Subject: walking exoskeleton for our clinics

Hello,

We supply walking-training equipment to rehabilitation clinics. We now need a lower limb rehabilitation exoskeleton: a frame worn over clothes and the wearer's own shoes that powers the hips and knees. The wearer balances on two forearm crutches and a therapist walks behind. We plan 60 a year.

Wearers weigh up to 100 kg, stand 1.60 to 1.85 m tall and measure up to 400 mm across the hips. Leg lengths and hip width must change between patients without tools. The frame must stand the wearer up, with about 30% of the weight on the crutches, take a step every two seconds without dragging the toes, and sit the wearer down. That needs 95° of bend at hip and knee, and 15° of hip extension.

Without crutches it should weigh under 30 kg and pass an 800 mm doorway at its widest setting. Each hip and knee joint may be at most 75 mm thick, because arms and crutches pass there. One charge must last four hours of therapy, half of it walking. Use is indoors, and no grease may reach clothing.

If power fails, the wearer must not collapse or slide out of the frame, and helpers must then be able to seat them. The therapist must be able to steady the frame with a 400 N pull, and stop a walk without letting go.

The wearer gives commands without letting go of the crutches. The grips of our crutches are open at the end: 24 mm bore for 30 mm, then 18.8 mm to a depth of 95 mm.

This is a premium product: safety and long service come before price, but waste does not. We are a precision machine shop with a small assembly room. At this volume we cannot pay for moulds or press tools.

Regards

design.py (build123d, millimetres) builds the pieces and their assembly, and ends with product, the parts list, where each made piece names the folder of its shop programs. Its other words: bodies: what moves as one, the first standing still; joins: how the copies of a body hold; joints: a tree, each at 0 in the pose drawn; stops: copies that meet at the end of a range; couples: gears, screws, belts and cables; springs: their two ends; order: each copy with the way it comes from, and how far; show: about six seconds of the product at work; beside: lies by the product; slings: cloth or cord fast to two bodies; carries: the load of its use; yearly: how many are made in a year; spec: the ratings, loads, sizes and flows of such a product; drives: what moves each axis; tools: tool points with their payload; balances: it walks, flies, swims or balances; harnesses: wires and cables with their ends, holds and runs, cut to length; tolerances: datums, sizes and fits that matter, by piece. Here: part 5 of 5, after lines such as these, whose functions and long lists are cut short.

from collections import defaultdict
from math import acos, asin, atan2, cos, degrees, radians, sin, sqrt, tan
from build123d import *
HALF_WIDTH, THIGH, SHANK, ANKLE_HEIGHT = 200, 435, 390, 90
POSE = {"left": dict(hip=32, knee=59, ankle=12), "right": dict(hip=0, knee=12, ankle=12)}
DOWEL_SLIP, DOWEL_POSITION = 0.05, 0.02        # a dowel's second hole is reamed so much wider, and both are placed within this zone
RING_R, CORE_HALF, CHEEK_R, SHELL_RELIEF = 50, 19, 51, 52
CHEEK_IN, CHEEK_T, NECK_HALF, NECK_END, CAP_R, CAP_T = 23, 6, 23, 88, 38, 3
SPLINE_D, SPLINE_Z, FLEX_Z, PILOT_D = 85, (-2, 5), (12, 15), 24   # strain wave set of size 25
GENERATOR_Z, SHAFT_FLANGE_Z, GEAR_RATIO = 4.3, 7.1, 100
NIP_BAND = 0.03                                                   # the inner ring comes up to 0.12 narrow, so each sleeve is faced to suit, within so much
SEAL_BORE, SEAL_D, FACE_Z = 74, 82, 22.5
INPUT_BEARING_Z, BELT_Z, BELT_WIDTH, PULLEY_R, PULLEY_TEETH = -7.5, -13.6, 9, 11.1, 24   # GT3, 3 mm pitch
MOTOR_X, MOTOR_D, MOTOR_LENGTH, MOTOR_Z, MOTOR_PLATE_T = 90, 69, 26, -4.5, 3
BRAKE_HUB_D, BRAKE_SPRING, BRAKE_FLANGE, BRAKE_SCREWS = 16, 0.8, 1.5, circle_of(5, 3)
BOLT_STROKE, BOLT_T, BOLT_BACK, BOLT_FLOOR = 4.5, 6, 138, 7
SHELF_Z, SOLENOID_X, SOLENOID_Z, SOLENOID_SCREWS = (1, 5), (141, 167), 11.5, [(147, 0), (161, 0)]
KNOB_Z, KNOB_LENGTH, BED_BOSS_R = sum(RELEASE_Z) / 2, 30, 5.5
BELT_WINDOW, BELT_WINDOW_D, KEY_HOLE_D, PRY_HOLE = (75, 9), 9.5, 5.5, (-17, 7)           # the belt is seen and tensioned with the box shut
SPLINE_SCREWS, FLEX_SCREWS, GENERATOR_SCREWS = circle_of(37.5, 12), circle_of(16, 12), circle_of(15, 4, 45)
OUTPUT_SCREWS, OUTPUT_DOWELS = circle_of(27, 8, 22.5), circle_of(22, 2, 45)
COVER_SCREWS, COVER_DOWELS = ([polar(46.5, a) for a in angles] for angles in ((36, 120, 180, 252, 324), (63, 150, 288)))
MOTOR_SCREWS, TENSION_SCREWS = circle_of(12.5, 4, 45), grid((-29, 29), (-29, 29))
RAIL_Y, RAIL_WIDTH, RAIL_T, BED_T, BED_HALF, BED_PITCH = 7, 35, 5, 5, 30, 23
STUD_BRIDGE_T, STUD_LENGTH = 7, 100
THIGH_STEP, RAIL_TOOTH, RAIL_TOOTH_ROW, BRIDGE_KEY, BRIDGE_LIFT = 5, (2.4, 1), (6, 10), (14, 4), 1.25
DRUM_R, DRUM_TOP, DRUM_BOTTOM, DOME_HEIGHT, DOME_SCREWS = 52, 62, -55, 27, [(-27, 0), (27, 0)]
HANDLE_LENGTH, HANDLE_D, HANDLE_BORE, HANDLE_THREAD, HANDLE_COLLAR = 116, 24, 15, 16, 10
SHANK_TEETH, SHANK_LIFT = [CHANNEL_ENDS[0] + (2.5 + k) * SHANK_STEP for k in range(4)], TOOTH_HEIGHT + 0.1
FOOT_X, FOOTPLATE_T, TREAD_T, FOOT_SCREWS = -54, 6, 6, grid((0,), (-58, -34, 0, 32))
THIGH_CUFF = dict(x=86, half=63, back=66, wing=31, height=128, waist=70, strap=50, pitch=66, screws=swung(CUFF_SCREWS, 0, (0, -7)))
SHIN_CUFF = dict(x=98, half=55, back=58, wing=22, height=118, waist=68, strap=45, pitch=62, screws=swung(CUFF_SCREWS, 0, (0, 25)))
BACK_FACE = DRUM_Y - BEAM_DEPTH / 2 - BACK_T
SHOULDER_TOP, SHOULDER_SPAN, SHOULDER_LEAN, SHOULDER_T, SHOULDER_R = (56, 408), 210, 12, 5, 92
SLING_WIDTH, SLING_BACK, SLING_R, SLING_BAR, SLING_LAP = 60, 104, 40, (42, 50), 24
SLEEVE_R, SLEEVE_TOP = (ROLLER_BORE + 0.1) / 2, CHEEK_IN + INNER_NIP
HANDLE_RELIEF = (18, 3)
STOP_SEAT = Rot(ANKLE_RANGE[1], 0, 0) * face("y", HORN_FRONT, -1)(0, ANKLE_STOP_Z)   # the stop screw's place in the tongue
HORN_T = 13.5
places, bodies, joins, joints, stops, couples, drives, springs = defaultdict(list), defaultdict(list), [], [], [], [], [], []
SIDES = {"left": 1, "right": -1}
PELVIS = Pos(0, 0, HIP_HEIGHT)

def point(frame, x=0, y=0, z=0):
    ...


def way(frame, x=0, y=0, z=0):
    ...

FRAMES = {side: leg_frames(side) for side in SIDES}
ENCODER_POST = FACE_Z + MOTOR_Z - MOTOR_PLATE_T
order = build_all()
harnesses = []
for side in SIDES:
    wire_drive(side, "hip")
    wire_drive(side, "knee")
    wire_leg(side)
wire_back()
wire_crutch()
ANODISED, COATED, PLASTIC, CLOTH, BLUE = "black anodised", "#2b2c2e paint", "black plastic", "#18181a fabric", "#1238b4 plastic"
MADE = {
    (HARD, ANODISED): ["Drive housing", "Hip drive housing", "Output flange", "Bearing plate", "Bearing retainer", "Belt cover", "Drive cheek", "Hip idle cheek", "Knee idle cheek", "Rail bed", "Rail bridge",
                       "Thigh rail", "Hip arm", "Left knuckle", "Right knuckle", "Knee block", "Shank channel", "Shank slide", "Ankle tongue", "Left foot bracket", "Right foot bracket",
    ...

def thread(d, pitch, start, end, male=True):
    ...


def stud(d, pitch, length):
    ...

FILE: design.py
def buy(name, material, finish, grams, threads=None):
    return {"bought": name, "material": material, "finish": finish, "grams": grams, **({"threads": threads} if threads else {})}


REDUCER = "strain wave reducer CSD-25-100-2A, 47 N m rated, 110 N m peak"
MOTOR = "flat brushless motor 69 x 26, 24 V 230 W, 0.7 N m at 3100 rpm"
CRUTCH, RATCHET = "forearm crutch, adjustable", "ratchet buckle with 20 mm ladder strap"
SOLENOID, SHANK_LEVER = "pull solenoid 26x15x13 with return spring, 4.5 mm stroke, 24 V, 6 W to pull and 1 W to hold", f"cam lever M6x30 with {SHANK_LIFT:g} mm lift"
BOUGHT = {
    "Circular spline": buy(REDUCER, "steel", "steel", 120),
    "Flexspline": buy(REDUCER, "steel", "steel", 40),
    "Wave generator": buy(REDUCER, "steel", "steel", 80, [thread(3, 0.5, (*p, GENERATOR_Z), (*p, SPLINE_Z[0]), False) for p in GENERATOR_SCREWS]),
    "Motor stator": buy(MOTOR, "steel", "copper", 160, [thread(3, 0.5, (*p, 0), (*p, 7), False) for p in MOTOR_SCREWS]),
    "Motor rotor": buy(MOTOR, "steel", "blackened steel", 90, [thread(3, 0.5, (*p, MOTOR_LENGTH), (*p, 21.1), False) for p in BRAKE_SCREWS]),
    "Motor pulley": buy("timing pulley 3MGT, 24 teeth, flanged, bore 6, without hub, 11 long, made to order", "aluminium", "aluminium", 10, [thread(3, 0.5, (10, 0, 0), (3, 0, 0), False)]),
    "Input pulley": buy("timing pulley 3MGT, 24 teeth, bore 8, 10.8 long, made to order", "aluminium", "aluminium", 8, [thread(3, 0.5, (10, 0, 0), (4, 0, 0), False)]),
    "Toothed belt": buy("timing belt GT3 252-3MGT-9, 180 N working pull", "rubber", "black rubber", 6),
    "Wave washer": buy("wave spring washer 12.6x15.7x0.15 for a 16 mm bearing, 25 N", "spring steel", "blackened steel", 0.1) | {"flexible": True},
    "Knee brake spring": buy("disc spring 31.5x16.3x0.6, 1.3 high when free, 180 N at 0.8", "spring steel", "blackened steel", 2.7),
    "Hip brake spring": buy("disc spring 31.5x16.3x0.5, 1.2 high when free, 105 N at 0.8", "spring steel", "blackened steel", 2.2),
    "Release knob": buy(f"flat knurled thumb screw DIN 653 M4x{KNOB_LENGTH}", "steel", "blackened steel", 8, stud(4, 0.7, KNOB_LENGTH)),
    "Blanking plug": buy(f"blanking plug for a {BELT_WINDOW_D} mm hole", "rubber NBR", "black rubber", 0.3),
    "Brake solenoid": buy(SOLENOID, "steel", "zinc steel", 22, [thread(3, 0.5, (*p, SHELF_Z[1]), (*p, SHELF_Z[1] + 3), False) for p in SOLENOID_SCREWS]),
    "Brake plunger": buy(SOLENOID, "steel", "steel", 5, [thread(3, 0.5, (BOLT_BACK, 0, SOLENOID_Z), (BOLT_BACK - 6, 0, SOLENOID_Z))]),
    "Clamp stud": buy("threaded stud DIN 976 M6x100, 8.8", "steel", "zinc steel", 18, [thread(6, 1, (0, 0, 0), (0, 0, STUD_LENGTH))]),
    "Thigh lever": buy("clamping lever with a steel insert tapped M6", "zinc", "black paint", 42, [thread(6, 1, (0, 0, 0), (0, 0, 13), False)]),
    "Shank lever": buy(SHANK_LEVER, "zinc", "black paint", 21),
    "Shank lever stud": buy(SHANK_LEVER, "steel", "zinc steel", 7, stud(6, 1, 30)),
    "Shoulder screw": buy("shoulder screw ISO 7379 8x12, M6", "steel", "zinc steel", 12, stud(6, 1, 11)),
    "Eversion pin": buy("hardened dowel pin ISO 8734 8x55", "steel", "steel", 22),
    "Lip seal": buy("rotary lip seal 74x82x3 NBR, made to order", "rubber NBR", "black rubber", 4),
    "O-ring": {"bought": "ORING 83x1", "material": "rubber NBR"},
    "Encoder magnet": buy("NdFeB N35H disc magnet 6x2.5, diametrically magnetised", "magnet NdFeB", "nickel", 0.5),
    "Thermal pad": buy("thermal gap pad 24x36x3", "silicone", "grey rubber", 5),
    "Encoder standoff": buy("hexagon standoff M2x15, its stud cut to 2.5", "brass", "brass", 1, stud(2, 0.4, 2.5) + [thread(2, 0.4, (0, 0, ENCODER_POST), (0, 0, ENCODER_POST - 5), False)]),
    "Pack standoff": buy("hexagon standoff M4x30, male and female", "brass", "brass", 10, stud(4, 0.7, 8) + [thread(4, 0.7, (0, 0, 30), (0, 0, 20), False)]),
    "Cable gland": buy("cable gland M10x1.5, 4 to 6.5 mm", "PA6", PLASTIC, 4, stud(10, 1.5, 6)),
    "Grommet": buy("sleeve grommet 4x5.5", "rubber NBR", "black rubber", 0.1),
    "Cable clip": buy("P-clip 6.4 mm", "PA6", PLASTIC, 1),
    "Case rest": buy("rubber buffer 20x15 with a steel insert tapped M5", "rubber NBR", "black rubber", 11, [thread(5, 0.8, (0, 0, 0), (0, 0, 8.5), False)]),
    "Slide bush": buy("wrapped steel bush with PTFE lining 20x23x50", "steel", "steel", 36),
    "Ankle bush": buy("wrapped steel flanged bush with PTFE lining 12x14x9", "steel", "steel", 4),
    "Spring anchor": buy("spring anchor post M5", "stainless steel", "stainless steel", 4, stud(5, 0.8, 6)),
    "Thumb screw": buy("knurled thumb screw DIN 464 M5x25", "steel", "blackened steel", 17, stud(5, 0.8, 25)),
    "Handle grip": buy("foam handle grip 24x33x100", "foam", "black rubber", 14),
    "Handle button": buy("push button 16 mm, momentary, 1 NC, 24 V 1 A", "aluminium", ANODISED, 12),
    "Power button": buy("push button 16 mm, latching, 36 V 3 A", "stainless steel", "stainless steel", 16, stud(16, 1, 9)),
    "Emergency stop": buy("emergency stop button 16 mm, latching, 2 NC, 30 V 2 A", "PA6", "red plastic", 22, stud(16, 1, 9)),
    "Charge socket": buy("charge socket M12, 2 pins, 30 V 5 A", "brass", "chrome", 14, stud(12, 1, 9)),
    "Panel nut M16": buy("panel nut M16x1", "brass", "chrome", 3, [thread(16, 1, (0, 0, 0), (0, 0, 3), False)]),
    "Panel nut M12": buy("panel nut M12x1", "brass", "chrome", 2, [thread(12, 1, (0, 0, 0), (0, 0, 3), False)]),
    "Light pipe": buy("light pipe 3 mm", "PC", "clear", 1),
    "Charge light": buy("light pipe 3 mm, 4 long", "PC", "clear", 0.1),
    "Battery pack": buy("lithium-ion battery pack 7S2P 25.55 V 5.7 Ah with protection board and thermistor", "PVC", "#1c6fc4 plastic", 720),
    "Computer module": buy("computer module 65x30 with Wi-Fi and Bluetooth, 5 V 2 W", "FR4", "green plastic", 12),
    "E-clip": {"bought": "DIN6799 9"},
    "Washer M5": {"bought": "ISO7089 M5"},
    "Washer M6": {"bought": "ISO7089 M6"},
    "Locknut M5": {"bought": "ISO7040 M5"},
    "Thin nut M8": {"bought": "ISO4035 M8"},
    "Set screw M8x35": {"bought": "ISO4026 M8x35"},
    "Set screw M8x16": {"bought": "ISO4026 M8x16"},
    "Set screw M8x12": {"bought": "ISO4026 M8x12"},
    "Set screw M3x5": {"bought": "ISO4026 M3x5"},
    "Thigh ratchet": buy(RATCHET, "aluminium", "chrome", 16),
    "Shin ratchet": buy(RATCHET, "aluminium", "blackened steel", 16),
    "Foot ratchet": buy(RATCHET, "aluminium", "blackened steel", 16),
    "Snap buckle": buy("curved side-release buckle 38 mm", "acetal (POM)", PLASTIC, 18),
    "Shoulder buckle": buy("side-release buckle 38 mm with ladder lock", "acetal (POM)", PLASTIC, 17),
    "Sling adjuster": buy(f"three-bar slide {SLING_WIDTH} mm, 5 kN", "steel", "blackened steel", 18),
    "Belt adjuster": buy("ladder lock 38 mm", "acetal (POM)", PLASTIC, 4),
    "Webbing adjuster": buy("ladder lock 25 mm", "acetal (POM)", "dark grey plastic", 3),
    "Crutch head": buy(CRUTCH, "PA6", BLUE, 240),
    "Crutch tube": buy(CRUTCH, "aluminium", "aluminium", 135),
    "Crutch leg": buy(CRUTCH, "aluminium", "aluminium", 125),
    "Crutch collar": buy(CRUTCH, "PP", BLUE, 10),
    "Crutch clip": buy(CRUTCH, "PP", BLUE, 6),
    "Crutch tip": buy(CRUTCH, "rubber", BLUE, 50),
    "Crutch reflector": buy("reflector plug 24 mm", "acrylic", "#8a1020 plastic", 4),
    "Crutch cell": buy("lithium-ion cell 18650 3.63 V 2.6 Ah with protection board, thermistor and leads", "steel", "#1c6fc4 plastic", 47),
    "Controller button": buy("miniature push button 7.4 mm with leads, 12 V 50 mA", "PA6", PLASTIC, 1),
    "Controller display": buy("OLED display module 12x16, I2C, 3.3 V, with leads", "glass", "black plastic", 2),
}
STANDARDS = {"Cap screw": "ISO4762", "Button screw": "ISO7380", "Countersunk screw": "ISO10642", "Pan screw": "ISO7045", "Tapping screw": "TAPPING", "Dowel": "ISO2338", "Rivet": "RIVET"}
for piece in places:
    kind, _, size = piece.rpartition(" ")
    if kind in STANDARDS:
        BOUGHT[piece] = {"bought": f"{STANDARDS[kind]} {size}", "finish": "blackened steel" if kind in ("Cap screw", "Countersunk screw", "Rivet") else "stainless steel"}
    elif kind in ("Clamping lever", "Cam lever"):
        BOUGHT[piece] = buy(f"{kind.lower()} {size}", "zinc", "black paint", 48 if kind == "Clamping lever" else 28, stud(6, 1, int(size[3:])))
    elif size == "ladder":
        BOUGHT[piece] = buy(RATCHET, "TPU", PLASTIC, 11)
for ring in ("inner ring", "outer ring"):
    BOUGHT[f"688 {ring}"], BOUGHT[f"6800 {ring}"] = {"bought": "BEARING 688"}, {"bought": "BEARING 6800"}
    BOUGHT[f"6809 {ring}"] = buy("thin-section ball bearing 6809-2RS, 45x58x7, 5.4 kN static", "steel", "steel", 19)
    BOUGHT[f"Crossed roller {ring}"] = buy("crossed roller bearing RA7008, 70x86x8", "steel", "steel", 50)


def stance(seconds, left, right):
    """Hip, knee and ankle angles of both legs, from the straight stand."""
    return {"move": {f"{side} {name}": angle - POSE[side][name] for side, angles in (("left", left), ("right", right)) for name, angle in zip(POSE[side], angles)}, "seconds": seconds}


def dowelled(spots, z):
    """Tolerances of a piece's reamed dowel holes."""
    return {"general": "ISO 2768-mK", "features": [{"at": [x, y, z], "size": "H7", "position": DOWEL_POSITION} for x, y in spots]}


product = {
    "name": "Lower limb rehabilitation exoskeleton",
    "yearly": 60,
    "pieces": {**{name: {"folder": name.lower().replace(" ", "_"), "material": material, "finish": finish} for (material, finish), names in MADE.items() for name in names}, **BOUGHT},
    "bodies": dict(bodies), "joins": joins, "joints": joints, "stops": stops, "couples": couples, "drives": drives, "springs": springs,
    # Steel screws without a locknut or lever get medium threadlocker, which also seals the holes into the greased reducer; ball bearings are sealed.
    "slings": [["Seat sling-1", "left inner clamp", "right inner clamp"]],
    "harnesses": harnesses,
    "order": order,
    # Each row of dowel holes is reamed in one set-up. The dowels are tight in housing and flange, and any cover or cheek slips over them.
    "tolerances": {"Drive housing": dowelled(COVER_DOWELS, BELT_Z), "Hip drive housing": dowelled(COVER_DOWELS, BELT_Z), "Belt cover": dowelled(COVER_DOWELS, -(CORE_HALF + FACE_Z) / 2),
                   "Output flange": dowelled(OUTPUT_DOWELS, CORE_HALF), "Drive cheek": dowelled(OUTPUT_DOWELS, CHEEK_T / 2),
                   "Seal sleeve": {"general": "ISO 2768-mK", "features": [{"at": [SLEEVE_R + 1, 0, z], "place": round(NIP_BAND / sqrt(2), 2)} for z in (CORE_HALF, SLEEVE_TOP)]}},   # its two faces share the band

    "balances": True,
    "tools": [{"on": f"{limb} shell-{k}", "at": point(FRAMES[side][frame], s * (cuff["x"] - HALF_WIDTH), 0, z), "payload_kg": kg}   # the limbs of a wearer of 100 kg
              for k, (side, s) in enumerate(SIDES.items(), 1)
              for limb, frame, cuff, z, kg in (("Thigh", "thigh", THIGH_CUFF, 0.57 * THIGH, 10), ("Shin", "shank", SHIN_CUFF, -0.6 * SHANK, 6))],
    "carries": [{"on": ["Right footplate-1"], "newtons": 1000}],   # a wearer of 100 kg on the standing foot
    "beside": [copy for copy in bodies["pelvis"] if copy.startswith(("Crutch", "Controller", "Tapping"))],
    "show": [stance(0.8, (22, 8, -14), (-10, 5, 15)), stance(0.9, (2, 10, 8), (38, 68, 12)), stance(0.8, (-10, 5, 15), (22, 8, -14)),
             stance(1.2, (70, 90, 12), (2, 8, 6)), stance(1, (4, 8, 4), (4, 8, 4)), stance(1.2, (2, 8, 6), (70, 90, 12)), stance(1.2, (32, 59, 12), (0, 12, 12)),
             {"move": {f"{side} {kind} brake": BOLT_STROKE for side in SIDES for kind in ("hip", "knee")}, "seconds": 0.3}],
    "spec": {"grams": 24200, "volts": 25.55, "run_hours": 4,
             "loads": [{"on": "Shin shell-2", "newtons": 750, "way": [0, -1, 0], "at": point(places["Shin shell"][1], y=SHIN_CUFF["back"])},   # 100 N m at the cuff's middle, 133 below the knee
                       {"on": "Right shin bracket-1", "newtons": 750, "way": [0, -1, 0], "at": point(places["Shin shell"][1], 0, SHIN_CUFF["back"], SHIN_CUFF["screws"][0][1])},
                       {"on": "Thigh shell-2", "newtons": 650, "way": [0, -1, 0], "at": point(places["Thigh shell"][1], y=THIGH_CUFF["back"])},
                       {"on": "Thigh bracket-2", "newtons": 650, "way": [0, 1, 0], "at": point(places["Thigh bracket"][1], y=THIGH_CUFF["back"])},
                       {"on": "Left footplate-1", "newtons": 1200, "way": way(places["Left footplate"][0], z=1), "at": point(places["Left footplate"][0], FOOT_X, -125)},   # rolling over the ball of the foot
                       {"on": "Back plate-1", "newtons": 490, "way": [0, -1, 0], "at": point(PELVIS, 0, BACK_FACE, SHOULDER_TOP[1])},   # both hips' peak torque, at the shoulder screws
                       {"on": "Handle-2", "newtons": 400, "way": [0, 1, 0], "at": point(places["Handle"][1], z=HANDLE_LENGTH / 2)}]},
}
product["pieces"]["Handle"]["threads"] = [thread(20, 1.5, (0, 0, -HANDLE_RELIEF[1]), (0, 0, -HANDLE_THREAD))]
product["pieces"]["Hip arm"]["threads"] = [thread(20, 1.5, (0, DRUM_TOP, 0), (0, 44, 0), False)]
product["pieces"]["Ankle tongue"]["threads"] = [thread(8, 1.25, point(STOP_SEAT), point(STOP_SEAT, z=-HORN_T), False)]
product["pieces"]["Stud bridge"]["threads"] = [thread(6, 1, (0, y, 0), (0, y, STUD_BRIDGE_T + BRIDGE_KEY[1] * bool(y)), False) for y in (-BED_PITCH, 0, BED_PITCH)]
